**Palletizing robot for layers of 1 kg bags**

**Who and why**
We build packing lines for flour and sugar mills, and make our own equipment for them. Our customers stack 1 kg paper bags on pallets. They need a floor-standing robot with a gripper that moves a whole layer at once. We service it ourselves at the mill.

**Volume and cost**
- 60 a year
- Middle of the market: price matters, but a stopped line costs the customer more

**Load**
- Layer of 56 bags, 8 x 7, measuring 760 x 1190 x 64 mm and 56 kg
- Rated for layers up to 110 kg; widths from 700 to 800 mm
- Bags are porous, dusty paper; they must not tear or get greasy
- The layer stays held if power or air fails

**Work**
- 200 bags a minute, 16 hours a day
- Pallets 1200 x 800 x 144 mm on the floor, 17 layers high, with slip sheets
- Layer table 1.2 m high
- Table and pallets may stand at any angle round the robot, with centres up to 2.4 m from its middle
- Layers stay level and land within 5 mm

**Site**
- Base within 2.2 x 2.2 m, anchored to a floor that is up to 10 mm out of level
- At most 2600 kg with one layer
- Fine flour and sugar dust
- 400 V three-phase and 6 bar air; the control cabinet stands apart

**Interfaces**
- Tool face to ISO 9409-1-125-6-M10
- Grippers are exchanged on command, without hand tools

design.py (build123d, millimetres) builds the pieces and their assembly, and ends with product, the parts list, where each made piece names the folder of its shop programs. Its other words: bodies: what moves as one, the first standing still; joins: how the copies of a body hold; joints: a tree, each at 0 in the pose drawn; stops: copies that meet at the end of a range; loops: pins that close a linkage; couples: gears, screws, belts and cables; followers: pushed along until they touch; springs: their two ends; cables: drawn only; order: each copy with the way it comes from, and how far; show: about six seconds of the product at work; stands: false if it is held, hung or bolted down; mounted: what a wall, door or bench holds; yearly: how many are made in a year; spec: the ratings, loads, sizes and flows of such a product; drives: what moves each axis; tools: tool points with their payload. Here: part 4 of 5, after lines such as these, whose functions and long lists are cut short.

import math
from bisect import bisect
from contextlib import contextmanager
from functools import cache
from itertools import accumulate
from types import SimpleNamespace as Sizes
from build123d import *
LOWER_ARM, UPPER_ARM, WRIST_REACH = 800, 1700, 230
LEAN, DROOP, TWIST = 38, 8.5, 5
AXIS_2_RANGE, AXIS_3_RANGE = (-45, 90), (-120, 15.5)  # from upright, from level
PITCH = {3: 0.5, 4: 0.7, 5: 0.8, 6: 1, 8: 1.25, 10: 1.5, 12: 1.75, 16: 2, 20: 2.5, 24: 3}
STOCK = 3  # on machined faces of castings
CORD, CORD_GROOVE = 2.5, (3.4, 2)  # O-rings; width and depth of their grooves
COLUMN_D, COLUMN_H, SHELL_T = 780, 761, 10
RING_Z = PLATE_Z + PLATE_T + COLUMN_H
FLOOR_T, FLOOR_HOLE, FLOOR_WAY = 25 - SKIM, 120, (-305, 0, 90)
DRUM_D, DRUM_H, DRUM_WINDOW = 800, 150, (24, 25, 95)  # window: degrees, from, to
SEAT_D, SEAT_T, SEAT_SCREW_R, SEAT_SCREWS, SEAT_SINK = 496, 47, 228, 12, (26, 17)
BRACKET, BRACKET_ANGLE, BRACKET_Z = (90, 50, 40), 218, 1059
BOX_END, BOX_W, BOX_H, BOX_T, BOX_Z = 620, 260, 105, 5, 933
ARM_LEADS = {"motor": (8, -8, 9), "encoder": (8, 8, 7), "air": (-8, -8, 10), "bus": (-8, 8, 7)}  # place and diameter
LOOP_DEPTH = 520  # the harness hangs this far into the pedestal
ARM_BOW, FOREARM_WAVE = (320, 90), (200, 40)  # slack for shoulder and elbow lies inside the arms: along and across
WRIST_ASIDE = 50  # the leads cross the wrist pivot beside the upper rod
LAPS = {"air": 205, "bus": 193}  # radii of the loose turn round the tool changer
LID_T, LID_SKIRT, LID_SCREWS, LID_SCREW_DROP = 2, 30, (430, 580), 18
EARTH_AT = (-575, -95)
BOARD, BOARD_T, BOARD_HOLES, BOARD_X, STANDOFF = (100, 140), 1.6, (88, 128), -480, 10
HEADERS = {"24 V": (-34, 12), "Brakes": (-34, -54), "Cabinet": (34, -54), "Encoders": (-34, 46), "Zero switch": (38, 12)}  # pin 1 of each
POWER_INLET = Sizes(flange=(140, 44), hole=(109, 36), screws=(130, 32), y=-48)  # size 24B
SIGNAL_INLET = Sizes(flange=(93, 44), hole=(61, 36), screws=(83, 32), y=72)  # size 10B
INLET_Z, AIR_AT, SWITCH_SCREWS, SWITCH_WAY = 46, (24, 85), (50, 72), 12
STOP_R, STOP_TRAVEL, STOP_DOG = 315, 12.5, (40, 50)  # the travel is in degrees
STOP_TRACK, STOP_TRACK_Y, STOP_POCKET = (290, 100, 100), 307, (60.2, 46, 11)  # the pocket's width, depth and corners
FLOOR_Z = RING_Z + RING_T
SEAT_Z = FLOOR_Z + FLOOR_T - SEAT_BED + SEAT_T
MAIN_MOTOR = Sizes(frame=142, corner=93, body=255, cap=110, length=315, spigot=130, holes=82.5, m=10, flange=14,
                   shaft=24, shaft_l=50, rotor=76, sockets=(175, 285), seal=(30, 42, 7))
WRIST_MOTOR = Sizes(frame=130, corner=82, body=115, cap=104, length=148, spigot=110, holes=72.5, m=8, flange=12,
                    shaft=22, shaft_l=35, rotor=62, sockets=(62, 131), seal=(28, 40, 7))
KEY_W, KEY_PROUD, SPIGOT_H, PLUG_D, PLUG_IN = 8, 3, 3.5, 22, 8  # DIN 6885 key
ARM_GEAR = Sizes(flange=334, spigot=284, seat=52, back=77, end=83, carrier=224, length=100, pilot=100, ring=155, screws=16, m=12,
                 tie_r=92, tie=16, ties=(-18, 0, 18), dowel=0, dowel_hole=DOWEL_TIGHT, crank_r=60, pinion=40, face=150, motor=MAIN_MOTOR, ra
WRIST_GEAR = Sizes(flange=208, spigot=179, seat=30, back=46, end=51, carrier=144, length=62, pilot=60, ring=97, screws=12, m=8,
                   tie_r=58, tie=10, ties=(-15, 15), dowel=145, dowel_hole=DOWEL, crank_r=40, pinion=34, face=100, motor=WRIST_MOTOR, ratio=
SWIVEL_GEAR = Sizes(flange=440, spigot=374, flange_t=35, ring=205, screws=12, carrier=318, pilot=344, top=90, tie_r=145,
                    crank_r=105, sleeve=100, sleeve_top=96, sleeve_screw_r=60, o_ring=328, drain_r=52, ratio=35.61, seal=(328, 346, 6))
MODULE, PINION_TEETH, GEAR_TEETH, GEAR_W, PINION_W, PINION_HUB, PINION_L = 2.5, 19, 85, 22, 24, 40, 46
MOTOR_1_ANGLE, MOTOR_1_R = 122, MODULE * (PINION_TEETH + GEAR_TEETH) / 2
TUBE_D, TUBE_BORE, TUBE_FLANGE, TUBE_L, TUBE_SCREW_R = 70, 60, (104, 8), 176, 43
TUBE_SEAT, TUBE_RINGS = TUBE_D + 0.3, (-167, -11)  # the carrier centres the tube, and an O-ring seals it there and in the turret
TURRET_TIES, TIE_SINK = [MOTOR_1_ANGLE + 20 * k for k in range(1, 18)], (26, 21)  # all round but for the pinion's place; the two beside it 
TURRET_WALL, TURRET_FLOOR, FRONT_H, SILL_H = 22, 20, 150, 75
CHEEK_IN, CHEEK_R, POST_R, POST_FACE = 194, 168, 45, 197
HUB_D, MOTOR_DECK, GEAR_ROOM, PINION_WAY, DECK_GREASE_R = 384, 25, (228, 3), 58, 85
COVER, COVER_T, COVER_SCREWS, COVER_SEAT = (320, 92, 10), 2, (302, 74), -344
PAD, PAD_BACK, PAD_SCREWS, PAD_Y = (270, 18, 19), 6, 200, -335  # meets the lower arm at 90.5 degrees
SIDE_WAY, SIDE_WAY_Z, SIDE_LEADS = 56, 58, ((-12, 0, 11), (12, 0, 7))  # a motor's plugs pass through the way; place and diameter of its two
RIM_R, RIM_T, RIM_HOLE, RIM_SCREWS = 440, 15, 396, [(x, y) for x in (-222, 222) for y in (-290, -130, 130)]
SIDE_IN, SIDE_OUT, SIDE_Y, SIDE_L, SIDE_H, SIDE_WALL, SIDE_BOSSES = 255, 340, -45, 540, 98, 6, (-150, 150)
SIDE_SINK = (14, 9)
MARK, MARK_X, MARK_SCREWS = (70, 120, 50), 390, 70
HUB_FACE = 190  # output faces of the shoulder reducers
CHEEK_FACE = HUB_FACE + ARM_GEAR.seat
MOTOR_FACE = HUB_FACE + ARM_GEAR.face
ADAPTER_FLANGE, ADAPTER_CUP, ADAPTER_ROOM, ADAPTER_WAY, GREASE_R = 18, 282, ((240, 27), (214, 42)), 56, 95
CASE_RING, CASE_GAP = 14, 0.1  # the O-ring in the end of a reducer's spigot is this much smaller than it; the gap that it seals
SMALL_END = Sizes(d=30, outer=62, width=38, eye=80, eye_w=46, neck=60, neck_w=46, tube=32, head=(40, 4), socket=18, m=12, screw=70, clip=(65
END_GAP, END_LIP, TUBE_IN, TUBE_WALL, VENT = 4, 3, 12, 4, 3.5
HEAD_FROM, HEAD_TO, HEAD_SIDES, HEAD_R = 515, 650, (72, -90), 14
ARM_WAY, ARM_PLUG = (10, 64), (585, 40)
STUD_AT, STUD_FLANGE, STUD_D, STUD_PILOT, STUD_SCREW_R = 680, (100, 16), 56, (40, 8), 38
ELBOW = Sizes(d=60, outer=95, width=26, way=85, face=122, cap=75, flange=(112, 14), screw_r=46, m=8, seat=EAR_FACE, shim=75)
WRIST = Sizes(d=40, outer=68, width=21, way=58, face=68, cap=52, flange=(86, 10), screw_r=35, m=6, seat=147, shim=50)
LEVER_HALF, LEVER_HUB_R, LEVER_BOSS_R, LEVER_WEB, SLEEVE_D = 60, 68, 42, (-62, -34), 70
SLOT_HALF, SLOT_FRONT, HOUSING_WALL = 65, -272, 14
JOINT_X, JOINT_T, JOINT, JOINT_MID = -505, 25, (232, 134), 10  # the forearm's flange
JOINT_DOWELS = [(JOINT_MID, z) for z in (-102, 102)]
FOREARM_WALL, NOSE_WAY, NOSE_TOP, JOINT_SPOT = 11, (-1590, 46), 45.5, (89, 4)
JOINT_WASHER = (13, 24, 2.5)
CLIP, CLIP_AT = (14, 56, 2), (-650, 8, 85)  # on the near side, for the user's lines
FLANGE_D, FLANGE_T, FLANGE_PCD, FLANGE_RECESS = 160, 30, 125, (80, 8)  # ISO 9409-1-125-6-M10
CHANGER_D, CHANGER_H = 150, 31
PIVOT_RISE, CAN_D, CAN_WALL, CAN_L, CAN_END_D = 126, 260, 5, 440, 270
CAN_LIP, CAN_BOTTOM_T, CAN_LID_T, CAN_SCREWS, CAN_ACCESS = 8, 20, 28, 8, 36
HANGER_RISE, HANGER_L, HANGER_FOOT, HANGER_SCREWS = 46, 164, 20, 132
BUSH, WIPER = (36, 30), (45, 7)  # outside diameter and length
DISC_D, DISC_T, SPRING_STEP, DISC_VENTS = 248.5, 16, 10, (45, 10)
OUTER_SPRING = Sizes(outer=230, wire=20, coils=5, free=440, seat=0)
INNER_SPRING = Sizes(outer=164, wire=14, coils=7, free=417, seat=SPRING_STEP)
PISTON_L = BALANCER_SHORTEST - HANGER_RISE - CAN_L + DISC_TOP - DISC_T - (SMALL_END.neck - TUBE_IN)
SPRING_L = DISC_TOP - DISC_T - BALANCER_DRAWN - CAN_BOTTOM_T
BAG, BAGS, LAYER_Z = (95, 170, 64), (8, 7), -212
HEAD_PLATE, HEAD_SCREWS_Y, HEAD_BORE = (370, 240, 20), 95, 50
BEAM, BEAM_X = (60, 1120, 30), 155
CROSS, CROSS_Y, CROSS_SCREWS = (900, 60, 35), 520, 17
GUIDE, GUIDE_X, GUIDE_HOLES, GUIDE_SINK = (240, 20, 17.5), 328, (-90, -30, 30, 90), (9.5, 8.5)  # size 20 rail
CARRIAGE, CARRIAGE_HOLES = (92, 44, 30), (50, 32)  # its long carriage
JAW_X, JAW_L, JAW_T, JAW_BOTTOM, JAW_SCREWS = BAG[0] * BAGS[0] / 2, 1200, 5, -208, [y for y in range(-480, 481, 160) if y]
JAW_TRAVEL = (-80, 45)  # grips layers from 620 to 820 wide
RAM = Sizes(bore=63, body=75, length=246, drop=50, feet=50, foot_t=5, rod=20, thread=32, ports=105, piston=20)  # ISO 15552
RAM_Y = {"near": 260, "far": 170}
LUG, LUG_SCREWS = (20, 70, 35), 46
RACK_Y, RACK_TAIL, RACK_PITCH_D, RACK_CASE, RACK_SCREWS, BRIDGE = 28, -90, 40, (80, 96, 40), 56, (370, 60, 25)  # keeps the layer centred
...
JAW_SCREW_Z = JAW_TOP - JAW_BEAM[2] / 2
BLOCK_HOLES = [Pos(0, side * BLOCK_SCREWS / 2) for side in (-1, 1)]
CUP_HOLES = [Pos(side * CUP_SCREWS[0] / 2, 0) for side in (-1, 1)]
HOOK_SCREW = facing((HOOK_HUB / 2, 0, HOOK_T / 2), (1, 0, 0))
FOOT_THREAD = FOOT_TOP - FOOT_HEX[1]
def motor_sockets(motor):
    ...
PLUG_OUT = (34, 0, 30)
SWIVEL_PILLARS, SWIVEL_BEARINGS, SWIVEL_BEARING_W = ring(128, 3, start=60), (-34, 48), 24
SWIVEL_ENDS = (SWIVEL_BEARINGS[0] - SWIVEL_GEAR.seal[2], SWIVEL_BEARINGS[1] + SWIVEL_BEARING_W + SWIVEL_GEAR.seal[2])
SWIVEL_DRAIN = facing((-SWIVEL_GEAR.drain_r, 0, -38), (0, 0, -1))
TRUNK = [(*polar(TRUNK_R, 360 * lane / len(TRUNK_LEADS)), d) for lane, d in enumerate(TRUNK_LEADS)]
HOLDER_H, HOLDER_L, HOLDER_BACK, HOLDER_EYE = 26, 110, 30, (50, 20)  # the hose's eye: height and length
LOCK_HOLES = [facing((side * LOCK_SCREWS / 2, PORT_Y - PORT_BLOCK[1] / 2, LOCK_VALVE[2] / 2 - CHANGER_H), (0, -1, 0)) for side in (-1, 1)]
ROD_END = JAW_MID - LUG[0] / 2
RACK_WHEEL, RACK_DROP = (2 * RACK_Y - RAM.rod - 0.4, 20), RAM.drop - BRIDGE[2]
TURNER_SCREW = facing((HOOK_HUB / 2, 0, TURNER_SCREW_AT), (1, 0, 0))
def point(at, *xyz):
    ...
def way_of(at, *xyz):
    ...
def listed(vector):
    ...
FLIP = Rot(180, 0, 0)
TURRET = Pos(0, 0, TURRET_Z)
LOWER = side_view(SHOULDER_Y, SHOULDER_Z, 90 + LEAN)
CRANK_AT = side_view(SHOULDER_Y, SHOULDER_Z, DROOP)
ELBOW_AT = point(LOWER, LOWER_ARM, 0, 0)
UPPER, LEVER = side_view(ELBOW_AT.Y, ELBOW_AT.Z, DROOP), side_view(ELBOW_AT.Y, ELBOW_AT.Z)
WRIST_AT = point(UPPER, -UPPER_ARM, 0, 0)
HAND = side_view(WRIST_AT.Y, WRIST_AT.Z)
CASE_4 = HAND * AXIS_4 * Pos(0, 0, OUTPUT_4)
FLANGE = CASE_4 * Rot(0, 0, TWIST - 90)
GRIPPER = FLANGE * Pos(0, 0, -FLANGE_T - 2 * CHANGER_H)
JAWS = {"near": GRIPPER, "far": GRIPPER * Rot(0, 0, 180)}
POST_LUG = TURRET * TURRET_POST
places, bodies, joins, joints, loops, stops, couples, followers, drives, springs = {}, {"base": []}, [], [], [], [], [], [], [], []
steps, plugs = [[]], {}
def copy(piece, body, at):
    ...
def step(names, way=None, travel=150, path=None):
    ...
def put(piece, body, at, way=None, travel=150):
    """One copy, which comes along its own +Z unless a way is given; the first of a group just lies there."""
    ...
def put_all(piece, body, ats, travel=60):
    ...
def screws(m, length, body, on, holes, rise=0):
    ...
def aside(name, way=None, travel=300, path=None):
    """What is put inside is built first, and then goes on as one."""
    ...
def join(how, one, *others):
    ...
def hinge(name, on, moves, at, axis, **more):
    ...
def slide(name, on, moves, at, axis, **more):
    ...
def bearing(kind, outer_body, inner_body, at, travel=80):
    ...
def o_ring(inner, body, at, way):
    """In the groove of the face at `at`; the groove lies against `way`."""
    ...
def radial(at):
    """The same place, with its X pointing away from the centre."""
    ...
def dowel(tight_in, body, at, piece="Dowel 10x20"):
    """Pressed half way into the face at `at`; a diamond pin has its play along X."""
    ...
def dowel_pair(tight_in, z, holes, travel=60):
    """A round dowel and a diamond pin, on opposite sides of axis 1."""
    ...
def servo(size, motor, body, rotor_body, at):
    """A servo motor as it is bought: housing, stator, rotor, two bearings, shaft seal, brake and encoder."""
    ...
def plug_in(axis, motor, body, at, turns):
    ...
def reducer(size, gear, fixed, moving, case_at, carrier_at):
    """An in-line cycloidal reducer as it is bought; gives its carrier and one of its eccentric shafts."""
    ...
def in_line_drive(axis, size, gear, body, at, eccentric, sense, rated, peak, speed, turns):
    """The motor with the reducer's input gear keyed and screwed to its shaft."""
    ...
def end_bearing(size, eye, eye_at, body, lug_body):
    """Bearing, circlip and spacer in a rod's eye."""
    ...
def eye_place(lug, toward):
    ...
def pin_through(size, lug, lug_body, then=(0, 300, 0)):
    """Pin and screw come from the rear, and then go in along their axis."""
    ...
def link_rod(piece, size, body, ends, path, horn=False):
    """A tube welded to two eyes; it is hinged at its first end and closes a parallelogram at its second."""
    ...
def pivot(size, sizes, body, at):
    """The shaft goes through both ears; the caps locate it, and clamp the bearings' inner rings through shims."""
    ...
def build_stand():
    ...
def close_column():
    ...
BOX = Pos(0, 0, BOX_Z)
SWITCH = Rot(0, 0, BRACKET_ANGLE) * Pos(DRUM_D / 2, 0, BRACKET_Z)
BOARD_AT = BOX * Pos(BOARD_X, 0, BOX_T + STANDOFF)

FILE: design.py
def build_swivel_base():
    top = FLOOR_Z + FLOOR_T
    with aside("swivel base", (0, 0, 1)):
        floor, drum = put("Base floor", "base", Pos(0, 0, FLOOR_Z)), put("Drum", "base", Pos(0, 0, top))
        join("weld", drum, floor, put("Switch bracket", "base", SWITCH, way_of(SWITCH, 1, 0, 0)), put("Connector box", "base", BOX, (-1, 0, 0)))
        join("weld", floor, track := put("Stop track", "base", Pos(0, STOP_TRACK_Y, top), travel=200))
    put("Seam strap", "base", Pos(0, 0, top) * STRAP_AT, (1, 0, 0))
    screws(10, 20, "base", Pos(0, 0, top) * STRAP_AT, STRAP_HOLES)
    slide_at = Pos(0, STOP_R, top + STOP_TRACK[2] - STOP_POCKET[1])
    with aside("stop slide", (0, 0, 1)):
        put("Stop slide", "stop slide", slide_at)
        buffers = put_all("Buffer", "stop slide", [slide_at * at for at in STOP_BUFFERS], 30)
    hinge("stop slide", "base", "stop slide", (0, 0, slide_at.position.Z), (0, 0, -1), range=[-STOP_TRAVEL, STOP_TRAVEL], lifts_off=True)
    stops.extend({"joint": "stop slide", "at": side * STOP_TRAVEL, "between": [buffer, track]} for side, buffer in zip((-1, 1), buffers))
    for at in LUG_HOLES:
        put("Bolt M20x45", "base", Pos(0, 0, RING_Z) * at * FLIP, travel=60)
    dowel_pair(floor, top - 20, SEAT_DOWELS, 200)
    join("press", floor, put("Base grip", "base", Pos(*FLOOR_WAY[:2], top), travel=200))
    join("press", drum, put("Grommet 4", "base", DRUM_HOLE, travel=15))
    put("Reducer seat", "base", Pos(0, 0, SEAT_Z), travel=200)
    screws(16, 50, "base", Pos(0, 0, SEAT_Z - SEAT_SINK[1]), SEAT_HOLES)
    switch = SWITCH * facing((sum(SWITCH_SCREWS) / 2, BRACKET[1] / 2, 0), (0, 1, 0))
    put("Zero switch", "base", switch)
    screws(5, 35, "base", switch, [Pos(x - sum(SWITCH_SCREWS) / 2, 0) for x in SWITCH_SCREWS], 25)
    for piece, (inlet, at) in zip(("Cable inlet", "Signal inlet"), INLETS):
        put(piece, "base", BOX * at)
        screws(4, 10, "base", BOX * at, grid(*inlet.screws), 5)
    put("Air inlet", "base", BOX * AIR_INLET)
    put("Nut M16", "base", BOX * AIR_INLET * Pos(0, 0, -BOX_T) * FLIP, travel=20)
    earth = BOX * Pos(*EARTH_AT, BOX_T)
    screws(6, 20, "base", earth * FLIP, [Pos()], BOX_T)
    for piece, rise in (("Nut M6", 0), ("Earth lug", 5.2), ("Nut M6", 6.2)):
        put(piece, "base", earth * Pos(0, 0, rise) * Rot(0, 0, 90), travel=20)
    put_all("Standoff", "base", [BOX * at for at in BOARD_POSTS], 120)
    put("Board", "base", BOARD_AT)
    screws(3, 6, "base", BOARD_AT, grid(*BOARD_HOLES), BOARD_T)
    with aside("lid", (0, 0, 1), 35):
        join("glue", put("Box lid", "base", BOX * Pos(0, 0, BOX_H + LID_T) * FLIP), put("Lid seal", "base", BOX * Pos(0, 0, BOX_H) * FLIP, travel=40))
    screws(5, 8, "base", BOX, LID_HOLES, LID_T)


def build_axis_1():
    g, at = SWIVEL_GEAR, Pos(0, 0, SEAT_Z)
    parts = [copy("Swivel reducer case", "base", at), copy("Swivel reducer carrier", "turret", at), copy("Swivel reducer sleeve", "centre gear", at)]
    parts += [copy("Swivel reducer main bearing", "base", at * Pos(0, 0, z)) for z in SWIVEL_BEARINGS]
    parts += [copy("Swivel reducer seal", "base", at * facing((0, 0, z), (0, 0, way))) for z, way in zip(SWIVEL_ENDS, (1, -1))]
    parts += [copy("Swivel reducer disc", "turret", at * Pos(0, 0, z)) for z in (-7, 10)]
    parts += [copy("Swivel reducer eccentric", "turret", at * place) for place in ring(g.crank_r, 3)]
    with aside("swivel reducer", (0, 0, 1), 200):
        step(parts)
        put("Grease plug", "turret", at * SWIVEL_DRAIN, travel=20)
    screws(16, 60, "base", at, ring(g.ring, g.screws), g.flange_t)
    o_ring(g.o_ring, "turret", at * Pos(0, 0, g.top), 1)
    dowel(parts[1], "turret", at * Pos(0, 0, g.top) * radial(TIE_DOWEL), "Diamond pin 10x20")
    gear_at = at * Pos(0, 0, g.sleeve_top)
    gear = put("Centre gear", "centre gear", gear_at)
    screws(6, 35, "centre gear", gear_at, ring(g.sleeve_screw_r, 6), GEAR_W)
    with aside("turret", (0, 0, 1)):
        put("Turret", "turret", TURRET)
        with aside("rim", (0, 0, -1), 150):
            join("weld", put("Turret rim", "turret", TURRET), dog := put("Stop dog", "turret", TURRET * Pos(0, -STOP_R, -RIM_T), (0, 0, -1)))
        screws(12, 35, "turret", TURRET, [Pos(x, y, -RIM_T) * FLIP for x, y in RIM_SCREWS])
    followers.append({"joint": "stop slide", "between": ["Stop slide-1", dog], "pushed": True})
    screws(16, 80, "turret", TURRET, TIE_HOLES[1:-1], MOTOR_DECK)
    screws(16, 60, "turret", TURRET, SUNK_TIES, MOTOR_DECK - TIE_SINK[1])
    with aside("cable tube", (0, 0, 1), 200):
        tube = put("Cable tube", "turret", TURRET * Pos(0, 0, MOTOR_DECK))
        for z in TUBE_RINGS[::-1]:
            put(f"O-ring {TUBE_GROOVES[0][0]}", "turret", TURRET * Pos(0, 0, MOTOR_DECK + z), (0, 0, -1), TUBE_L + z + 10)
    screws(6, 16, "turret", TURRET, TUBE_HOLES, MOTOR_DECK + TUBE_FLANGE[1])
    join("press", tube, put("Tube grip", "turret", TURRET * Pos(0, 0, MOTOR_DECK + TUBE_FLANGE[1]), travel=40))
    put_all("Grease plug", "turret", [TURRET * at for at in DECK_GREASE], 20)
    motor_at = TURRET * MOTOR_1 * Rot(0, 0, 270)
    mesh = (MOTOR_1_ANGLE * (GEAR_TEETH + PINION_TEETH) + 180 * PINION_TEETH - 180) / PINION_TEETH - MOTOR_1_ANGLE - 270
    with aside("axis 1 motor", (0, 0, 1), 200):
        pair = servo("Main", MAIN_MOTOR, "turret", "axis 1 rotor", motor_at)
        places["Main motor rotor"][-1] = motor_at * Rot(0, 0, mesh)
        pinion_at = motor_at * Rot(0, 0, mesh) * Pos(0, 0, -SPIGOT_H - PINION_L)
        pinion = put("Pinion", "axis 1 rotor", pinion_at, (0, 0, -1), 70)
        put("Set screw M6x8", "axis 1 rotor", pinion_at * PINION_SCREW, travel=20)
    screws(MAIN_MOTOR.m, 25, "turret", motor_at, motor_holes(MAIN_MOTOR), MAIN_MOTOR.flange)
    plug_in("axis 1", MAIN_MOTOR, "turret", motor_at, (0, 30))
    hinge("axis 1", "base", "turret", at.position, (0, 0, 1), range=[-180, 180])
    hinge("centre gear", "turret", "centre gear", at.position, (0, 0, 1))
    couples.append({"follows": "centre gear", "drive": "axis 1", "ratio": g.ratio, "between": [parts[2], parts[-1]], "unit": True})
    couples.append({"follows": "axis 1 rotor", "drive": "centre gear", "ratio": -GEAR_TEETH / PINION_TEETH, "between": [pinion, gear]})
    drives.append({"joint": "axis 1", "by": list(pair), "rated": 3100, "peak": 7800, "speed": 85, "brake": True})
    put("Window cover", "turret", TURRET * COVER_AT)
    screws(5, 10, "turret", TURRET * COVER_AT, grid(*COVER_SCREWS), COVER_T)
    put("Stop pad", "turret", TURRET * Pos(0, PAD_Y, FRONT_H))
    screws(6, 16, "turret", TURRET, [Pos(side * PAD_SCREWS / 2, PAD_Y) for side in (-1, 1)], FRONT_H + PAD_BACK)
    stop_at = TURRET * REAR_STOP_AT
    with aside("rear stop", path=[(5, 0, 0), way_of(stop_at) * 250]):
        put("Rear stop", "turret", stop_at)
        put("Tall buffer", "turret", stop_at * REAR_BUFFER, travel=30)
    screws(16, 70, "turret", TURRET, REAR_STOP_SCREWS)
    put("Tall buffer", "turret", TURRET * CRANK_BUFFER, travel=30)
    put("Zero mark", "turret", TURRET * Pos(MARK_X, 0))
    screws(8, 65, "turret", TURRET * Pos(MARK_X, 0), MARK_HOLES, MARK[2])
    for side in SIDES:
        cover = put("Side cover", "turret", TURRET * side)
        screws(8, 100, "turret", TURRET * side, SIDE_HOLES, SIDE_H - SIDE_SINK[1])
        out = way_of(side, 1, 0, 0)
        join("press", cover, put("Side grip", "turret", TURRET * facing(out * (SIDE_OUT - SLOPE * (SIDE_WAY_Z + STOCK)) + Vector(0, SIDE_Y, SIDE_WAY_Z), out), travel=20))


def build_shoulder():
    g = ARM_GEAR
    with aside("lower arm", way_of(LOWER, 1, 0, 0), 400):
        arm = put("Lower arm", "lower arm", LOWER)
        _, inner = bearing("Tie bearing", "lower arm", "crank", LOWER * Pos(0, 0, CRANK_STUB))
        put("Buffer", "lower arm", LOWER * TAIL_BUFFER, travel=30)
        join("press", arm, put("Blanking plug", "lower arm", LOWER * ARM_PLUG_AT, travel=30))
        join("press", arm, put("Arm grip", "lower arm", LOWER * facing((HEAD_TO, 0, ARM_WAY[0]), (1, 0, 0)), travel=40))
        join("press", put("Crank", "crank", CRANK_AT), inner)
        for at in ARM_STUDS:
            put("Balancer stud", "lower arm", LOWER * at)
            screws(12, 40, "lower arm", LOWER * at, STUD_HOLES, STUD_FLANGE[1])
    for axis, body, cheek, hub in (("axis 2", "lower arm", CHEEKS[0], LOWER * ARM_HUB), ("axis 3", "crank", CHEEKS[1], CRANK_AT * Pos(0, 0, HUB_FACE))):
        case = TURRET * cheek * Pos(0, 0, -g.seat)
        # The pin is pressed into the carrier on the bench, with an anvil under the carrier's back, and slides into the link.
        with aside(f"{axis} reducer", way_of(case), 150):
            carrier, eccentric = reducer("Main", g, "turret", body, case, hub)
            dowel(carrier, body, hub * radial(carrier_dowel(g)) * FLIP, "Diamond pin 10x20")
        screws(g.tie, 110, body, hub, [Pos(*xy) for xy in ties(g)], g.length - g.tie - 2)
        o_ring(g.spigot - CASE_RING, "turret", case * Pos(0, 0, g.end), 1)
        put("Motor adapter", "turret", case * Pos(0, 0, g.back))
        screws(g.m, 65, "turret", case, case_holes(g), g.back + ADAPTER_FLANGE)
        put_all("Grease plug", "turret", [case * Pos(0, 0, g.face) * at for at in GREASE_HOLES], 20)
        # At 80% the motor's 35 and 80 N m give 5400 and 12300 at the joint. With the rated load and the upper arm level, axis 3 holds 4590; axis 2 holds 4080 at most, or 1780 with its springs.
        in_line_drive(axis, "Main", g, "turret", case * Pos(0, 0, g.face), eccentric, -1, 4900, 11000, 85, (0, 0))
        plug_in(axis, MAIN_MOTOR, "turret", case * Pos(0, 0, g.face), (0, 35 * cheek.position.X / CHEEK_FACE))
    # The two ranges limit each other: the controller keeps the arms 53 to 145 degrees apart, and the gripper off plinth and floor.
    # On this pedestal the floor ends axis 3 at about -67. Buffers meet at 52 and 146 degrees between the arms, at -46.5 and 90.5 of axis 2,
    # and at +17 of axis 3. Each range is given on its own
    hinge("axis 2", "turret", "lower arm", LOWER.position, (1, 0, 0), range=[a - LEAN for a in AXIS_2_RANGE], after={"axis 3": -22})
    hinge("axis 3", "turret", "crank", LOWER.position, (-1, 0, 0), range=[a + DROOP for a in AXIS_3_RANGE], after={"axis 2": 14})


def build_upper_arm():
    with aside("elbow", way_of(UPPER, 0, 1, 0) + way_of(LOWER, 1, 0, 0), 300):
        housing = put("Elbow housing", "upper arm", UPPER)
        put_all("Buffer", "upper arm", [UPPER * at for at in BUFFERS], 30)
        with aside("lever", (0, 0.5, 1), 300):
            lever = put("Elbow lever", "lever", LEVER)
            for k, face in enumerate(both_faces(LEVER_HALF - ELBOW.width)):
                if k:
                    put("Elbow sleeve", "lower arm", LEVER * Pos(0, 0, ELBOW.width - LEVER_HALF))
                join("press", lever, bearing("Elbow bearing", "lever", "lower arm", LEVER * face)[0])
        for face in both_faces(LEVER_HALF):
            put("Elbow spacer", "lower arm", UPPER * face, travel=80)
            for rise in (SPACER_L, SPACER_L + ELBOW.width):
                join("press", housing, bearing("Elbow bearing", "upper arm", "lower arm", UPPER * face * Pos(0, 0, rise))[0])
    # A short dummy shaft keeps lever and housing in line on their way into the fork; the elbow shaft pushes it out.
    pivot("Elbow", ELBOW, "lower arm", LOWER * Pos(LOWER_ARM, 0))
    centring, clocking = joint_places(JOINT_DOWELS, -1)
    dowel(housing, "upper arm", UPPER * centring)
    dowel(housing, "upper arm", UPPER * clocking * Rot(0, 0, 90), "Diamond pin 10x20")
    with aside("forearm", way_of(UPPER, -1, 0, 0), 60):
        forearm = put("Forearm", "upper arm", UPPER)
        for face in both_faces(WRIST.face - WRIST.width, -UPPER_ARM):
            join("press", forearm, bearing("Wrist bearing", "upper arm", "wrist", UPPER * face)[0])
        join("press", forearm, put("Nose grip", "upper arm", UPPER * facing((NOSE_WAY[0], NOSE_TOP, 0), (0, 1, 0)), travel=30))
        for at in HATCH_PLACES:
            put("Hatch cover", "upper arm", UPPER * at)
            screws(5, 10, "upper arm", UPPER * at, HATCH_HOLES, COVER_T)
        put("Line clip", "upper arm", UPPER * Pos(CLIP_AT))
        screws(6, 12, "upper arm", UPPER, [Pos(CLIP_AT)], CLIP[2])
    put_all("Washer M12", "upper arm", [UPPER * at for at in JOINT_SEATS], 10)
    screws(12, 45, "upper arm", UPPER, JOINT_SEATS, JOINT_WASHER[2])
    # Elbow, lever, wrist pivot and rods swing only as far as axes 2 and 3 take them, and have no range of their own
    hinge("elbow", "lower arm", "upper arm", ELBOW_AT, (1, 0, 0))
    hinge("lever", "lower arm", "lever", ELBOW_AT, (1, 0, 0))
    behind = way_of(LOWER, 0, -1, 0)
    link_rod("Lower rod", "Small", "lower rod", [(POST_LUG, "turret"), (LEVER * LEVER_REAR, "lever")], [behind * 200])
    link_rod("Drive rod", "Large", "drive rod", [(CRANK_AT * CRANK_PIN, "crank"), (UPPER * TAIL_PIN, "upper arm")], [behind * 300])


def build_wrist():
    g, adapter_at = WRIST_GEAR, CASE_4 * Pos(0, 0, WRIST_GEAR.back)
    motor_at = CASE_4 * Pos(0, 0, g.face) * Rot(0, 0, 180)
    with aside("wrist", way_of(UPPER, -1, 0, 0), 200):
        put("Wrist housing", "wrist", HAND)
        with aside("wrist drive", (0, 0, -1), 300):
            flange = put("Tool flange", "gripper", FLANGE)
            dowel(flange, "gripper", FLANGE * radial(carrier_dowel(g)), "Diamond pin 10x20")
            _, eccentric = reducer("Wrist", g, "wrist", "gripper", CASE_4, FLANGE)
            screws(g.tie, 65, "gripper", FLANGE, [Pos(*xy) for xy in ties(g)], g.length - g.tie - 2)
            o_ring(g.spigot - CASE_RING, "wrist", CASE_4 * Pos(0, 0, g.end), 1)
            put("Wrist adapter", "wrist", adapter_at)
            put_all("Grease plug", "wrist", [adapter_at * at for at in WRIST_GREASE], 20)
            in_line_drive("axis 4", "Wrist", g, "wrist", motor_at, eccentric, 1, 680, 1200, 195, (0, 0))
        screws(g.m, 45, "wrist", CASE_4 * Pos(0, 0, g.seat) * FLIP, case_holes(g))
        plug_in("axis 4", WRIST_MOTOR, "wrist", motor_at, (90, 180))
        put("Hose holder", "wrist", HAND * HOLDER, travel=30)
        screws(8, 12, "wrist", HAND, [SPARE])
    pivot("Wrist", WRIST, "wrist", HAND)
    hinge("wrist pivot", "upper arm", "wrist", WRIST_AT, (1, 0, 0))
    hinge("axis 4", "wrist", "gripper", FLANGE.position, (0, 0, 1), range=[-360 - TWIST, 360 - TWIST])
    link_rod("Upper rod", "Small", "upper rod", [(LEVER * LEVER_FRONT, "lever"), (HAND * HORN_PIN, "wrist")], [(2.5, 0, 0), (0, 0, 150)], horn=True)
    face = FLANGE * Pos(0, 0, -FLANGE_T)
    with aside("changer", (0, 0, -1), 150):
        dowel(put("Changer master", "gripper", face), "gripper", face * Rot(0, 0, -60) * radial(FLANGE_DOWEL), "Diamond pin 10x20")
        put("Changer valve", "gripper", face, way_of(face, 0, -1, 0), 40)
        screws(5, 50, "gripper", face, LOCK_HOLES, LOCK_VALVE[1])
    screws(10, 35, "gripper", face * FLIP, FLANGE_HOLES, CHANGER_H - 11)

def build_balancer(name, side):
    """A press holds the springs down while disc and lid are screwed on. To hang the can or take it off, a split sleeve on the rod keeps it drawn out."""
    top, foot = LOWER * ARM_STUDS[side] * Pos(0, 0, STUD_L), TURRET * CHEEKS[side] * Pos(PIVOT_RISE, 0, MOTOR_FACE - CHEEK_FACE)
    up, out, e = (top.position - foot.position).normalized(), way_of(top), SMALL_END
    hanger_at, eye_at = Plane(point(top, 0, 0, END_GAP), x_dir=up.cross(out), z_dir=out).location, eye_place(foot, top.position)
    can_at = Plane(point(hanger_at, 0, -HANGER_RISE - CAN_L, e.eye_w / 2), x_dir=up.cross(out), z_dir=up).location
    can, rod, disc_z = f"{name} can", f"{name} piston", CAN_BOTTOM_T + SPRING_L
    with aside(f"{name} balancer", out, 400):
        bottom = put("Can bottom", can, can_at)
        join("weld", bottom, put("Can tube", can, can_at))
        join("press", bottom, put("Guide bush", can, can_at * Pos(0, 0, BUSH_SEAT), travel=CAN_L), put("Rod wiper", can, can_at * Pos(0, 0, WIPER[1]) * FLIP, travel=20))
        with aside(rod, -up, 450):
            eye = put("Small eye", rod, eye_at)
            join("weld", eye, put("Piston rod", rod, can_at * Pos(0, 0, disc_z - PISTON_L)))
            end_bearing("Small", eye, eye_at, rod, "turret")
        for piece, sizes in (("Outer spring", OUTER_SPRING), ("Inner spring", INNER_SPRING)):
            low = can_at * Pos(0, 0, CAN_BOTTOM_T + sizes.seat)
            springs.append({"copy": put(piece, can, low, travel=CAN_L), "from": [can, listed(low.position)], "to": [rod, listed(point(can_at, 0, 0, disc_z - sizes.seat))]})
        with aside(f"{name} disc", up, 150):
            put("Spring disc", rod, can_at * Pos(0, 0, disc_z))
            steps[-1].append({"put": [copy("Guide ring", rod, can_at * Pos(0, 0, disc_z + DISC_T / 2))], "in_place": "wound"})
        screws(16, 45, rod, can_at, [Pos(0, 0, disc_z + DISC_T)])
        put("Can lid", can, can_at)
        screws(8, 20, can, can_at, CAN_HOLES)
        end_bearing("Small", put("Can hanger", can, hanger_at, up), hanger_at, can, "lower arm")
        screws(16, 45, can, can_at, HANGER_HOLES, CAN_L + HANGER_FOOT)
    pin_through("Small", top, "lower arm", then=None)
    pin_through("Small", foot, "turret", then=None)
    hinge(can, "lower arm", can, point(hanger_at, 0, 0, e.eye_w / 2), (1, 0, 0))
    slide(rod, can, rod, can_at.position, -up)
    loops.append({"between": [rod, "turret"], "at": listed(point(eye_at, 0, 0, e.eye_w / 2)), "axis": [1, 0, 0]})


def hung_lug(jaw, at, y):
    """A lug and its nut on the end of a piston rod or rack."""
    put("Jaw lug", jaw, at * Pos(JAW_MID, y, JAW_TOP), way_of(at, 1, 0, 0), 50)
    put("Rod nut", jaw, at * facing((JAW_MID + LUG[0] / 2, y, RAM_Z), (1, 0, 0)), travel=20)


def build_centring():
    """Two racks on one pinion make the jaws move alike."""
    at, racks = GRIPPER * Pos(0, 0, BEAM_Z - BRIDGE[2]), {}
    put("Rack bridge", "gripper", at, (0, 0, -1))
    screws(8, 40, "gripper", at * FLIP, grid(2 * BEAM_X, 2 * CROSS_SCREWS))
    with aside("centring", (0, 0, -1), 100):
        for name, side in JAWS.items():
            racks[name] = copy("Round rack", f"{name} jaw", side * facing((0, RACK_Y, RAM_Z), (1, 0, 0)))
        step([copy("Rack case", "gripper", at), pinion := copy("Rack pinion", "centring pinion", at * Pos(0, 0, -RACK_DROP)), *racks.values()])
        for name, side in JAWS.items():
            hung_lug(f"{name} jaw", side, RACK_Y)
    screws(8, 55, "gripper", at * FLIP, RACK_HOLES, RACK_CASE[2])
    hinge("centring pinion", "gripper", "centring pinion", point(at, 0, 0, -RACK_DROP), (0, 0, -1))
    rolled = math.pi * RACK_PITCH_D / 360
    couples.append({"follows": "centring pinion", "drive": "near jaw", "ratio": 1 / rolled, "between": [pinion, racks["near"]], "unit": True})
    couples.append({"follows": "far jaw", "drive": "centring pinion", "ratio": rolled, "between": [racks["far"], pinion], "unit": True})


def build_jaw(name, at):
    jaw, hooks, out, along = f"{name} jaw", f"{name} hooks", way_of(at, 1, 0, 0), way_of(at, 0, 1, 0)
    for y in (-CROSS_Y, CROSS_Y):
        guide = at * Pos(GUIDE_X, y, CROSS_Z)
        step([copy("Guide rail", "gripper", guide), carriage := copy("Carriage", jaw, at * Pos(JAW_MID, y, CROSS_Z))], (0, 0, -1), 60)
        for holes, shift in ((GUIDE_HOLES[:2], 40), (GUIDE_HOLES[2:], -60)):
            screws(5, 20, "gripper", guide * FLIP, [Pos(x, 0) for x in holes], GUIDE[2] - GUIDE_SINK[1])
            steps[-1][-1]["aside"] = {carriage: listed(out * shift)}
    rams = (-RAM_Y[name], RAM_Y[name])
    for k, y in enumerate(rams):
        ram_at = at * facing((0, y, RAM_Z), (1, 0, 0))
        with aside(f"{name} ram {k + 1}", (0, 0, -1), 100):
            step(ram := [copy("Ram barrel", "gripper", ram_at), copy("Ram rod", jaw, ram_at)])
            hung_lug(jaw, at, y)
        screws(8, 20, "gripper", at * Pos(0, y, BEAM_Z - RAM.foot_t) * FLIP, grid(2 * BEAM_X, RAM.feet))
    on_shaft = lambda y: at * facing((HOOK_X, y, HOOK_Z), (0, -1, 0))
    with aside(jaw, (0, 0, -1), 300):
        put("Jaw beam", jaw, at * Pos(JAW_MID, 0, JAW_TOP))
        put("Side plate", jaw, at * JAW_PLANE.location)
        screws(6, 16, jaw, at, [on_jaw(y, JAW_SCREW_Z) for y in JAW_SCREWS])
        with aside(hooks, out, 120):
            put("Hook shaft", hooks, on_shaft(HOOK_SHAFT_Y[1]))
            for y in sorted((*HOOK_Y, *BLOCK_Y), key=abs):
                way, travel = along * (1 if y > 0 else -1), JAW_L / 2 + 30 - abs(y)
                if y in BLOCK_Y:
                    put("Shaft block", jaw, at * on_jaw(y, HOOK_Z), way, travel)
                else:
                    put("Hook", hooks, on_shaft(y + HOOK_T / 2), way, travel)
                    put("Set screw M6x12", hooks, on_shaft(y + HOOK_T / 2) * HOOK_SCREW, travel=20)
            hub_at = at * facing((HOOK_X, TURNER_Y, HOOK_Z), (0, 1, 0))
            step(turner := [copy("Turner case", jaw, at * on_jaw(TURNER_Y, HOOK_Z)), copy("Turner hub", hooks, hub_at)], tuple(-along), 70)
            put("Set screw M6x12", hooks, hub_at * TURNER_SCREW, travel=20)
        screws(5, 35, jaw, at, [on_jaw(y, HOOK_Z) * hole for y in BLOCK_Y for hole in BLOCK_HOLES], BLOCK[0])
        screws(5, 80, jaw, at * on_jaw(TURNER_Y, HOOK_Z), BLOCK_HOLES, TURNER[2])
        put("Sensor bracket", jaw, at * on_jaw(0, JAW_SCREW_Z))
        screws(6, 20, jaw, at, [on_jaw(y, JAW_SCREW_Z) for y in FEELER_SCREWS], FEELER_BRACKET[3])
        for side in (-1, 1):
            shelf = at * Pos(FEELER_AT[0], side * FEELER_AT[1], FEELER_SHELF)
            put("Sheet sensor", jaw, shelf, (0, 0, -1), 60)
            put("Nut M18", jaw, shelf * Pos(0, 0, FEELER_BRACKET[3]), travel=30)
        for k, y in enumerate(CUP_Y):
            cup, shelf, bracket = f"{name} cup {k + 1}", at * Pos(CUP_X, y, CUP_SHELF), at * on_jaw(y, CUP_SCREWS[1])
            put("Cup bracket", jaw, bracket, (0, 0, 1))
            screws(5, 8, jaw, bracket, CUP_HOLES, CUP_BRACKET[3])
            step(pair := [copy("Cup cylinder", jaw, shelf), copy("Cup rod", cup, shelf)], (0, 0, 1), 60)
            put("Nut M22", jaw, shelf * Pos(0, 0, -CUP_BRACKET[3]) * FLIP, travel=60)
            put("Sheet cup", cup, shelf * Pos(0, 0, -28), (0, 0, -1), 40)
            slide(cup, jaw, cup, shelf.position, (0, 0, -1), range=[0, CUP_STROKE])
            drives.append({"joint": cup, "by": pair, "rated": 240, "peak": 290, "speed": 300})
            stops.extend({"joint": cup, "at": end, "between": pair} for end in (0, CUP_STROKE))
    under = at * Pos(JAW_MID, 0, JAW_UNDER)
    screws(5, 25, jaw, under, [hole * FLIP for hole in CARRIAGE_SCREWS])
    screws(8, 35, jaw, under, [Pos(0, y) * hole * FLIP for y in (*rams, RACK_Y) for hole in LUG_SCREW_HOLES])
    slide(jaw, "gripper", jaw, point(at, JAW_MID, 0, CROSS_Z), out, range=list(JAW_TRAVEL))
    hinge(hooks, jaw, hooks, point(at, HOOK_X, 0, HOOK_Z), -along, range=[0, HOOK_SWING])
    stops.extend({"joint": jaw, "at": end, "between": ram} for end in JAW_TRAVEL)
    drives.append({"joint": jaw, "by": ram, "rated": 3360, "peak": 3740, "speed": 150})
    drives.append({"joint": hooks, "by": turner, "rated": 27, "peak": 30, "speed": 180})


def build_gripper():
    on_beams = lambda y: GRIPPER * Pos(0, y, -HEAD_PLATE[2])
    pair = [Pos(side * BEAM_X, 0) for side in (-1, 1)]
    with aside("gripper", (0, 0, -1), 200):
        dowel(put("Head plate", "gripper", GRIPPER), "gripper", GRIPPER * FLANGE_DOWEL)
        put("Changer tool", "gripper", GRIPPER)
        screws(10, 35, "gripper", GRIPPER * FLIP, FLANGE_HOLES, HEAD_PLATE[2])
        for at in pair:
            put("Long beam", "gripper", GRIPPER * at * Pos(0, 0, BEAM_Z), (0, 0, -1))
        screws(10, 35, "gripper", GRIPPER, grid(2 * BEAM_X, 2 * HEAD_SCREWS_Y))
        for at in JAWS.values():
            cross = at * Pos(0, CROSS_Y, CROSS_Z)
            put("Cross beam", "gripper", cross, (0, 0, -1))
            screws(8, 50, "gripper", cross * FLIP, grid(2 * BEAM_X, 2 * CROSS_SCREWS))
            for x in RIB_X:
                rib = at * facing((x, 0, CROSS_Z), (0, 0, -1), (0, 1, 0)) * Pos(0, -4)
                put("Layer rib", "gripper", rib)
                screws(5, 12, "gripper", rib, [Pos(y, 4) for y in RIB_Y], RIB_T)
        put("Layer sensor", "gripper", GRIPPER * Pos(0, CROSS_Y, CROSS_Z) * Pos(SENSOR_AT), travel=30)
        for piece, y in (("Valve island", VALVE_Y), ("Terminal box", TERMINAL_Y)):
            put(piece, "gripper", on_beams(y))
            screws(6, 20, "gripper", on_beams(y), pair, 10)
        build_centring()
        for name, at in JAWS.items():
            build_jaw(name, at)
    put("Layer of bags", "layer", GRIPPER * Pos(0, 0, LAYER_Z + BAG[2] / 2), way_of(GRIPPER, 0, -1, 0), JAW_L + 50)
    slide("layer", "gripper", "layer", GRIPPER.position, way_of(GRIPPER, 0, -1, 0), range=[0, JAW_L + 50], loose=True)


build_stand()
build_swivel_base()
build_axis_1()
build_shoulder()
build_upper_arm()
build_wrist()
build_balancer("far", 0)
build_balancer("near", 1)
build_gripper()
close_column()


# ======================================================================== what is made of what, and what is bought

CREAM, BLACK, STEEL = "#e6e3c8 paint", "#141418 paint", "blackened steel"
S235, S355, IRON, A356, C45, ALLOY = "mild steel S235", "structural steel S355", "ductile iron", "aluminium A356", "steel C45", "alloy steel 42CrMo4"
MADE = {
    (S235, BLACK): ["Deck", "Long rail", "Short rail", "Window cover"],
    (S235, CREAM): ["Foot plate", "Column", "Top ring", "Base floor", "Drum", "Seam strap", "Switch bracket", "Connector box", "Box lid", "Turret rim", "Zero mark", "Hatch cover",
                    "Column door", "Stop track", "Stop dog"],
    (S355, CREAM): ["Can tube", "Can bottom", "Can lid", "Can hanger", "Small eye", "Large eye", "Drive rod", "Lower rod", "Upper rod", "Rod collar", "Rear stop"],
    (S355, STEEL): ["Reducer seat", "Cable tube", "Spring disc", "Stop slide"],
    (S355, "chrome"): ["Piston rod"],
    (IRON, CREAM): ["Turret", "Motor adapter", "Lower arm", "Crank", "Elbow lever", "Elbow housing"],
    (A356, CREAM): ["Side cover", "Forearm", "Wrist housing"],  # forearm and wrist housing are A356-T6, hardened before the first cut
    (ALLOY, CREAM): ["Balancer stud", "Elbow cap", "Wrist cap"],
    (ALLOY, STEEL): ["Small pin", "Large pin", "Horn pin", "Elbow shaft", "Wrist shaft"],
    (C45, STEEL): ["Small spacer", "Large spacer", "Elbow spacer", "Elbow sleeve", "Wrist adapter", "Tool flange", "Horn washer"],
    ("case-hardening steel 16MnCr5", "steel"): ["Centre gear", "Pinion"],
    ("spring steel", STEEL): ["Outer spring", "Inner spring"],
    ("aluminium 6061-T6", "#2b2a33 paint"): ["Head plate", "Long beam", "Cross beam", "Jaw beam", "Rack bridge"],
    (S235, STEEL): ["Jaw lug"],
    ("stainless steel 304", "stainless steel"): ["Side plate", "Layer rib", "Hook shaft", "Hook", "Cup bracket", "Sensor bracket"],
    ("acetal (POM)", "black plastic"): ["Shaft block"],
    ("FR4", "green plastic"): ["Board"],
}


def threads(m, depth, ats, male=False, pitch=None):
    return [{"male": male, "d": m, "pitch": pitch or PITCH[m], "from": listed(at.position), "to": listed(point(at, 0, 0, -depth))} for at in ats]


def bought(name, finish="steel", material="steel", grams=None, **more):
    return {"bought": name, "finish": finish, "material": material, **({"grams": grams} if grams else {}), **more}


def motor_pieces(size, motor, name, grams):
    looks = {"housing": ("#121216 paint", "aluminium"), "stator": ("copper", "copper"), "rotor": ("steel", "steel"), "brake": ("zinc steel", "steel"),
             "encoder": ("green plastic", "ABS"), "bearing": ("steel", "steel"), "seal": ("black rubber", "rubber NBR")}
    pieces = {f"{size} motor {part}": bought(name, *look, weight) for (part, look), weight in zip(looks.items(), grams)}
    pieces[f"{size} motor housing"]["threads"] = threads(PLUG_D, PLUG_IN + 1, motor_sockets(motor), pitch=1.5)
    pieces[f"{size} motor rotor"]["threads"] = threads(8, 19, [Pos(0, 0, -motor.shaft_l) * FLIP])
    return pieces


def unit(prefix, name, **grams):
    looks = {"case": (CREAM, "steel"), "seal": ("black rubber", "rubber NBR")}
    return {f"{prefix} {part.replace('_', ' ')}": bought(name, *looks.get(part, ()), grams=weight) for part, weight in grams.items()}


CYLINDER, ACTUATOR = "air cylinder ISO 15552, 63 x 125, on feet, long rod, 6 bar, with two switches", "rotary air actuator 27 N m, 100 degrees, 6 bar, with two switches"
LIFTER, RACK_SET = "air cylinder 25 x 60, 6 bar, spring return, with a switch, and a hollow rod for the vacuum", "double rack and pinion unit, round racks 20"
GUIDE_SET, CHANGER = "linear ball guide size 20, long carriage, rail 240", "automatic tool changer 250 kg, self-locking, with lock switches, air and signal couplings"
ROD_THREAD = threads(16, RAM.thread, [Pos(0, 0, ROD_END + RAM.thread)], True, 1.5)
BOUGHT = {
    **motor_pieces("Main", MAIN_MOTOR, "AC servo motor 400 V 5.5 kW, 35 N m at 1500 rpm, peak 80 N m, top speed 3000 rpm, with shaft seal, 24 V brake, safety-rated absolute encoder and thermal protector", (6200, 7500, 6000, 2600, 300, 110, 10)),
    **motor_pieces("Wrist", WRIST_MOTOR, "AC servo motor 400 V 1.3 kW, 8.3 N m at 1500 rpm, peak 23 N m, top speed 3500 rpm, with shaft seal, 24 V brake, absolute encoder and thermal protector", (2600, 2300, 1500, 1200, 250, 110, 10)),
    **unit("Main reducer", "cycloidal reducer 4900 N m, 192.75 to 1, with its lip seal", case=10300, carrier=19100, main_bearing=2000, disc=4500, eccentric=760, input_gear=320, seal=140),
    **unit("Wrist reducer", "cycloidal reducer 1000 N m, 102.17 to 1, with its lip seal", case=3200, carrier=4700, main_bearing=230, disc=820, eccentric=290, input_gear=150, seal=35),
    **unit("Swivel reducer", "hollow cycloidal reducer 3136 N m, 35.61 to 1, with a lip seal at each end", case=23000, carrier=33000, main_bearing=2400, disc=6000, eccentric=1300, sleeve=3300, seal=110),
    **unit("Small end bearing", "sealed double-row taper roller bearing 30 x 62 x 38", outer_ring=230, inner_ring=300),
    **unit("Large end bearing", "sealed double-row taper roller bearing 45 x 85 x 51", outer_ring=560, inner_ring=700),
    **unit("Elbow bearing", "taper roller bearing JK0S060, sealed on its outer side, 60 x 95 x 26", outer_ring=260, inner_ring=380),
    **unit("Wrist bearing", "taper roller bearing JK0S040, sealed on its outer side, 40 x 68 x 21", outer_ring=120, inner_ring=170),
    **unit("Tie bearing", "ball bearing 6018-2RS, 90 x 140 x 24", outer_ring=550, inner_ring=600),
    "Small circlip": bought("circlip DIN 472, 62 x 2", STEEL, "spring steel", flexible=True),
    "Large circlip": bought("circlip DIN 472, 85 x 3", STEEL, "spring steel", flexible=True),
    "Levelling foot": bought("swivel levelling foot M24 with anchor plate 150", STEEL, threads=threads(24, FOOT_THREAD - 32, [Pos(0, 0, FOOT_THREAD)], True)),
    "Nut M24": {"bought": "ISO4032 M24", "finish": "zinc steel"},
    "Nut M16": {"bought": "ISO4035 M16", "finish": "zinc steel"},
    "Nut M22": bought("cylinder mounting nut M22 x 1.5", "zinc steel", threads=threads(22, 10, [Pos(0, 0, 10)], pitch=1.5)),
    "Bolt M20x45": {"bought": "ISO4017 M20x45", "finish": "zinc steel"},
    "Nut M6": {"bought": "ISO4032 M6", "finish": "zinc steel"},
    "Rod nut": {"bought": "ISO4035 M16x1.5", "finish": "zinc steel"},
    "Set screw M6x8": {"bought": "ISO4026 M6x8"},
    "Set screw M6x12": {"bought": "ISO4026 M6x12"},
    "Elbow shim": bought("shim ring DIN 988, 60 x 75 x 1"),
    "Wrist shim": bought("shim ring DIN 988, 40 x 50 x 1"),
    "Earth lug": bought("crimp ring terminal M6 for 6 mm2, protective earth", "zinc steel", "copper"),
    "Line clip": bought("spring steel cable clip for an M6 screw", STEEL, "spring steel", 12),
    "Lid seal": bought("self-adhesive EPDM foam strip 12 x 5", "black rubber", "foam"),
    "Washer M12": {"bought": "ISO7089 M12", "finish": CREAM},  # 300 HV
    "Rod wiper": bought("metal-cased rod wiper 32 x 45 x 7", "black rubber", "rubber NBR", 15),
    "Guide bush": bought("dry-running PTFE-lined bush ISO 3547, 32 x 36 x 30", "bronze", "bronze", 48),
    "Guide ring": bought("PTFE-bronze piston guide tape 9.5 x 1.5, off the reel", "#6b5a3a plastic", "PTFE", 34, flexible=True),
    "Grease plug": {"bought": "ISO4026 M10x12"},
    "Dowel 10x20": {"bought": "ISO2338 10x20"},
    "Dowel 10x40": {"bought": "ISO2338 10x40"},
    "Diamond pin 10x20": bought("diamond dowel pin 10 m6 x 20, hardened and ground"),
    "Diamond pin 10x40": bought("diamond dowel pin 10 m6 x 40, hardened and ground"),
    "Motor plug": bought("angled keyed motor plug M22", "black plastic", "zinc", 110, threads=threads(PLUG_D, PLUG_IN, [Pos()], True, 1.5)),
    "Buffer": bought("polyurethane buffer 44 x 16 with M8 stud", "black rubber", "polyurethane", 45, threads=threads(8, 12, [Pos()], True)),
    "Tall buffer": bought("polyurethane buffer 40 x 32 with M8 stud", "black rubber", "polyurethane", 60, threads=threads(8, 12, [Pos()], True)),
    "Stop pad": bought("polyurethane buffer strip on a steel back", "black rubber", "polyurethane", 180),
    "Blanking plug": bought("rubber blanking plug 24", "black rubber", "rubber NBR", 15),
    "Base grip": bought("split rubber cable grip 90, for ten leads", "black rubber", "rubber NBR"),
    "Arm grip": bought("split rubber cable grip 64, for four leads", "black rubber", "rubber NBR"),
    "Tube grip": bought("split rubber cable grip 60, for ten leads", "black rubber", "rubber NBR"),
    "Nose grip": bought("split rubber cable grip 46, for four leads", "black rubber", "rubber NBR"),
    "Side grip": bought("split rubber cable grip 56, for two leads", "black rubber", "rubber NBR"),
    "Grommet 4": bought("split rubber grommet for a 4 mm lead", "black rubber", "rubber NBR"),
    "Zero switch": bought("inductive proximity switch 24 V, range 15 mm", "black plastic", "PBT", 60),
    "Cable inlet": bought("heavy-duty panel connector 24B, keyed: four motor modules 690 V 40 A, a brake module of 8 poles, earth", "grey paint", "aluminium", 480),
    "Signal inlet": bought("heavy-duty panel connector 10B, keyed: three signal modules of 17 poles, 50 V 10 A", "grey paint", "aluminium", 260),
    "Air inlet": bought("bulkhead air fitting M16 for 10 mm hose", "brass", "brass", 40, threads=threads(16, 14, [Pos()], True)),
    "Standoff": bought("hexagon standoff M3 x 10, male and female", "brass", "brass", threads=threads(3, 4, [Pos()], True) + threads(3, 7, [Pos(0, 0, STANDOFF)])),
    "Hose holder": bought("clamp for a 7 lead and a 10 hose, with M8 stud", "black plastic", "PA6", 90, threads=threads(8, 12, [Pos()], True)),
    "Changer master": bought(CHANGER, "#b08a78 paint", "aluminium", 2600, threads=threads(5, 12, LOCK_HOLES)),
    "Changer valve": bought("tool changer's valve and bus module 24 V, 5/2 double solenoid", "#26222e paint", "aluminium", 300),
    "Changer tool": bought(CHANGER, "#26222e paint", "aluminium", 1700, threads=threads(10, 20, [FLIP * at for at in FLANGE_HOLES])),
    "Guide rail": bought(GUIDE_SET, grams=530),
    "Carriage": bought(GUIDE_SET, grams=390, threads=threads(5, 7, [Pos(0, 0, -CARRIAGE[2]) * FLIP * at for at in grid(*CARRIAGE_HOLES)])),
    "Ram barrel": bought(CYLINDER, "aluminium", "aluminium", 2300),
    "Ram rod": bought(CYLINDER, "chrome", grams=1050, threads=ROD_THREAD),
    "Rack case": bought(RACK_SET, "aluminium", "aluminium", 600),
    "Rack pinion": bought(RACK_SET, grams=170),
    "Round rack": bought(RACK_SET, grams=1050, threads=ROD_THREAD),
    "Turner case": bought(ACTUATOR, "aluminium", "aluminium", 1700),
    "Turner hub": bought(ACTUATOR, grams=260, threads=threads(6, 8, [TURNER_SCREW])),
    "Cup cylinder": bought(LIFTER, "aluminium", "aluminium", 230, threads=threads(22, 16, [Pos()], True, 1.5)),
    "Cup rod": bought(LIFTER, "chrome", grams=90, threads=threads(8, 12, [Pos(0, 0, -28)], True)),
    "Sheet cup": bought("suction cup 56 with M8 fitting, for the slip sheets", "black rubber", "rubber NBR", 30, threads=threads(8, 14, [Pos()])),
    "Valve island": bought("valve island 24 V with regulator, ejector and pressure switch, and double-solenoid valves on piloted check valves for jaws and hooks, each with a lockable hand valve that vents both its lines", "#1d4a66 paint", "aluminium", 2800),
    "Terminal box": bought("fieldbus terminal box 24 V", "#8f8ea3 paint", "aluminium", 1300),
    "Layer sensor": bought("laser sensor 24 V with background suppression, range 600 mm, on an M6 swivel post", "#efe6a8 plastic", "PBT", 90, threads=threads(6, 10, [Pos()], True)),
    "Sheet sensor": bought("ultrasonic sensor M18, 24 V, range 200 mm", "white plastic", "PBT", 40, threads=threads(18, 22, [Pos(0, 0, 22)], True, 1)),
    "Nut M18": bought("sensor mounting nut M18 x 1", "zinc steel", threads=threads(18, 4, [Pos(0, 0, 4)], pitch=1)),
    "Layer of bags": bought("layer of 56 paper bags of 1 kg", "#eeeee6 paint", "paper", 56000, prop=True),
    **{piece: {"bought": f"ISO4762 {piece.split()[1]}"} for piece in places if piece.startswith("Screw")},
    **{piece: {"bought": f"ORING {piece.split()[1]}x{CORD}"} for piece in places if piece.startswith("O-ring")},
}
for size in ("M6x25", "M8x12", "M8x30", "M10x20", "M12x30", "M12x35", "M12x40", "M12x45", "M12x65"):  # on caps and flanges, painted over with the arm
    BOUGHT[f"Screw {size}"]["finish"] = CREAM
BOUGHT["Swivel reducer carrier"]["threads"] = threads(16, 32, [Pos(0, 0, SWIVEL_GEAR.top) * at for at in TIE_HOLES]) + threads(10, 30, [SWIVEL_DRAIN])
BOUGHT["Swivel reducer sleeve"]["threads"] = threads(6, 16, ring(SWIVEL_GEAR.sleeve_screw_r, 6, SWIVEL_GEAR.sleeve_top))

# ======================================================================== cables and hoses
# The cabinet is left out. It holds the main switch and fuses. Its stop button and gate switches open two safety channels: the drives stop the axes and hold them,
# the brakes drop, and 0.2 s later the torque is cut (SS1, then STO).
# A safety-rated monitor reads the encoders of axes 1 to 3, and opens the same channels ahead of their buffers.
# Rails    400 V three-phase from the cabinet's four drives, 40 A a pin, by the power inlet
#          24 V DC, 3 A from the cabinet's supply, by the signal inlet: zero switch behind the board's 1 A fuse; valves and sensors behind the cabinet's 2 A fuse
#          3.6 V from the cell on the board, 0.2 mA: keeps the encoders' count with the power off
#          air, 6 bar, by the air inlet
# Earth    6 mm2 from the power inlet to a stud of its own in the box; each motor is earthed by its lead's fourth core
# Axes 1-3 drives 1-3, 17 A rated, 40 A peak, lead 4 x 2.5 + 2 x 0.5 mm2 (11); brake 24 V 1 A on the lead's pair
# Axis 4   drive 4, 4 A rated, 11 A peak, lead 4 x 1 + 2 x 0.5 mm2 (9); brake 24 V 0.5 A
# Brakes   each from its drive's safe brake output, by the power inlet and the board: one channel opens its plus and the other its minus, so a stopped brake has no live core
#          and no earth fault lifts it. On the board a diode and a 33 V suppressor in series lie across each coil, which lets it close in about 40 ms
# Encoders one screened lead each (7), to the drive's encoder input, and for axes 1 to 3 to the monitor too; the board adds the cell
# Changer  bus lead with 24 V, 2 A (7) and hose (10) to the valve module on the robot's half: two hoses (4) lock and unlock it, and a lead (4) brings its three switches
# Gripper  bus and air through the changer's couplings to the valve island, and on to the terminal box, which takes the layer and sheet sensors and the switches of jaws, hooks and cups
#          If power fails, the valves of jaws and hooks stay as they are; if air fails, their check valves shut it in the cylinders, and the layer stays held
# Switch   zero switch of axis 1, 24 V, 20 mA (4), to the board and a cabinet input

def via(body, at, *rows):
    """Stations on a body: a point in the frame `at`, and the direction there if it matters."""
    return [[body, point(at, *row[:3]), way_of(at, *row[3:]) if row[3:] else None] for row in rows]


def lead(d, *stations, finish="black rubber"):
    ways = [way or ((after[1] - at).normalized() + (at - before[1]).normalized()) for before, (_, at, way), after in zip([None, *stations], stations, [*stations[1:], None])]
    cables.append({"d": d, "finish": finish, "through": [[body, listed(at), listed(way.normalized())] for (body, at, _), way in zip(stations, ways)]})


def trunk(lane, inlet):
    """From an inlet, down into the pedestal and up the hollow axis 1: 1.4 m of it hang free between two grips, and take the twist."""
    (u, v, _), (y, z), x = TRUNK[lane], inlet, FLOOR_WAY[0]
    spread = 0 if inlet == AIR_AT else 0.5
    return [*via("base", BOX, (12 - BOX_END, y + v * spread, z - u * spread, 1, 0, 0), (-DRUM_D / 2, v, INLET_Z + 11 - u, 1, 0, 0)),
            *via("base", Pos(0, v, FLOOR_Z), (x - u, 0, FLOOR_T + 4, 0, 0, -1), (x - u, 0, 0, 0, 0, -1), (x - u, 0, -LOOP_DEPTH - x / 2, 0, 0, -1),
                 (x / 2, 0, -LOOP_DEPTH - u, 1, 0, 0), (u, 0, -LOOP_DEPTH - x / 2, 0, 0, 1), (u, 0, 0, 0, 0, 1)),
            *via("turret", TURRET * Pos(u, v, MOTOR_DECK + TUBE_FLANGE[1]), (0, 0, -20, 0, 0, 1), (0, 0, 4, 0, 0, 1))]


def into(body, plug):
    return via(body, plug, (PLUG_OUT[0] + 12, *PLUG_OUT[1:], -1, 0, 0), (*PLUG_OUT, -1, 0, 0))


def up_the_arm(name):
    """Through the lower arm, round the elbow's hub, along the forearm and out over the wrist pivot."""
    u, v, _ = ARM_LEADS[name]
    z, x, (pitch, swing) = ARM_WAY[0] + v, NOSE_WAY[0], FOREARM_WAVE
    wave = [(JOINT_X - k * pitch, -u, v + swing * (-1) ** k, -1, 0, 0) for k in range(1, 5)]
    return [*via("turret", TURRET, (v, 5 - u, 130, 0, 0, 1)),
            *via("lower arm", LOWER, (-60, u - 70, v), (120, u - 10, z), (ARM_BOW[0], u, z - ARM_BOW[1], 1, 0, 0), (HEAD_FROM, u, z, 1, 0, 0), (HEAD_TO + 4, u, z, 1, 0, 0)),
            *via("upper arm", UPPER, (-15, -90 - u, z), (-130, -50 - u, z), (SLOT_FRONT, JOINT_MID - u, v, -1, 0, 0), (JOINT_X, JOINT_MID - u, v, -1, 0, 0),
                 *wave, (x + 70, -12 - u, v, -1, 0, 0), (x - u, NOSE_TOP - FOREARM_WALL - 4, v, 0, 1, 0), (x - u, NOSE_TOP + 4, v, 0, 1, 0)),
            *via("wrist", HAND, (0, 115 + v, u - WRIST_ASIDE, -1, 0, -0.2))]


def lap(r, z):
    """One loose turn round the tool changer, which tightens or unwinds as axis 4 turns a full turn either way."""
    return via("gripper", GRIPPER, (95 - r, -225, 30, -0.5, 1, -0.1), *((*polar(r, angle), 22 + k * 4) for k, angle in enumerate(range(190, -1, -45))),
               (r - 60, LOCK_Y + 15, z, -1, -0.5, 0), (LOCK_VALVE[0] / 2, LOCK_Y + 2 * (z - 47), z, -1, 0, 0))


def on_ram(x, y, way):
    """At a tee on a cylinder's port."""
    return via("gripper", GRIPPER, (x, y, RAM_Z + RAM.body / 2, 0, 0, way))


cables = []
POWER_Y, SIGNAL_Y = POWER_INLET.y, SIGNAL_INLET.y
POWER, SIGNAL = (POWER_Y, INLET_Z), (SIGNAL_Y, INLET_Z)
lead(11, *trunk(4, POWER), *via("turret", TURRET, (-70, -12, 85), (-140, 20, 100)), *into("turret", plugs["axis 1"][0]))
lead(7, *trunk(3, SIGNAL), *via("turret", TURRET, (-30, 0, 100), (-110, -25, 170)), *into("turret", plugs["axis 1"][1]))
for axis, side, lanes in (("axis 2", -1, (6, 5)), ("axis 3", 1, (9, 0))):
    for (off, _, d), inlet, lane, plug in zip(SIDE_LEADS, (POWER, SIGNAL), lanes, plugs[axis]):
        y, z = SIDE_Y + off, SIDE_WAY_Z
        lead(d, *trunk(lane, inlet), *via("turret", TURRET, (side * 65, y / 2, z + 20, side, y / 150, 0), (side * CHEEK_IN, y, z, side, 0, 0), (side * SIDE_OUT, y, z, side, 0, 0)),
             *into("turret", plug))
lead(9, *trunk(7, POWER), *up_the_arm("motor"), *via("wrist", HAND, (-90, 75, -70), (-134, 20, -92, 0, -1, 0)), *into("wrist", plugs["axis 4"][0]))
lead(7, *trunk(8, SIGNAL), *up_the_arm("encoder"), *via("wrist", HAND, (-105, 150, -40, -1, 0, 0.8)), *into("wrist", plugs["axis 4"][1]))
ISLAND = GRIPPER * Pos(0, VALVE_Y - 48, 14)
HOLDER_TIP = HAND * HOLDER * Pos(HOLDER_BACK - HOLDER_L, 0)
lead(10, *trunk(1, AIR_AT), *up_the_arm("air"), *via("wrist", HAND, (-130, 85, -80), (-280, 25, -100), (-360, -5, -55)),
     *via("wrist", HOLDER_TIP, *((x, 0, HOLDER_EYE[0], -1, 0, 0) for x in (HOLDER_EYE[1], 0))), *via("wrist", HAND, (-570, -120, -40, 0, -1, 0)), *lap(LAPS["air"], 44))
lead(7, *trunk(2, SIGNAL), *up_the_arm("bus"), *via("wrist", HAND, (-120, 100, -60), (-235, -10, -88), (-290, -50, -72)),
     *via("wrist", HOLDER_TIP, *((x, 0, HOLDER_H, -1, 0, 0) for x in (HOLDER_L, 0))), *via("wrist", HAND, (-555, -125, -28, 0, -1, 0)), *lap(LAPS["bus"], 50))
for z in (38, 45, 52):  # lock, unlock, and the lock's switches
    lead(4, *via("gripper", GRIPPER, (-LOCK_VALVE[0] / 2, LOCK_Y, z, -1, 0, 0), (-62, -95, z, 0, 1, 0), (*polar(CHANGER_D / 2, 230), z, *polar(1, 50), 0)))
for d, off, inlet in ((10, -6, (-80, 20, 0)), (7, 6, (VALVES["ejector"], 0, 14))):
    lead(d, *via("gripper", GRIPPER, (-PORT_BLOCK[0] / 2, PORT_Y + off, 12, -1, 0, 0), (off - 100, -20, 8, 0, 1, 0), (off - 100, 170, 8)), *via("gripper", ISLAND, (*inlet, 0, 1, 0)))

for name, y, off in (("24 V", SIGNAL_Y, -18), ("Encoders", SIGNAL_Y, 18), ("Brakes", POWER_Y, 30), ("Cabinet", POWER_Y, -30)):
    x, pin = HEADERS[name]
    lead(5, *via("base", BOX, (12 - BOX_END, y + off, INLET_Z + 12, 1, 0, 0)), *via("base", BOARD_AT, (x, pin + 3, 12, 0.3, 0, -1)))
lead(4, *via("base", BOX, (12 - BOX_END, POWER_Y + 40, INLET_Z - 12, 1, 0, 0), (EARTH_AT[0] - 5, EARTH_AT[1] + 62, 24), (EARTH_AT[0], EARTH_AT[1] + 23, BOX_T + 8.2, 0, -1, 0)),
     finish="#b5c618 plastic")
lead(4, *via("base", SWITCH, (42, 38, 0, -1, 0, 0)), *via("base", DRUM_HOLE, (0, 0, 12, 0, 0, -1), (0, 0, -SHELL_T, 0, 0, -1)),  # down the drum's wall, outside the stop dog's way
     *via("base", BOX, (*polar(372, 220), 104), (*polar(372, 207), 70), (*polar(372, 194), 62), (-400, -55, 60, -1, 0, 0)),
     *via("base", BOARD_AT, (*HEADERS["Zero switch"], 12, -0.3, 0, -1)))
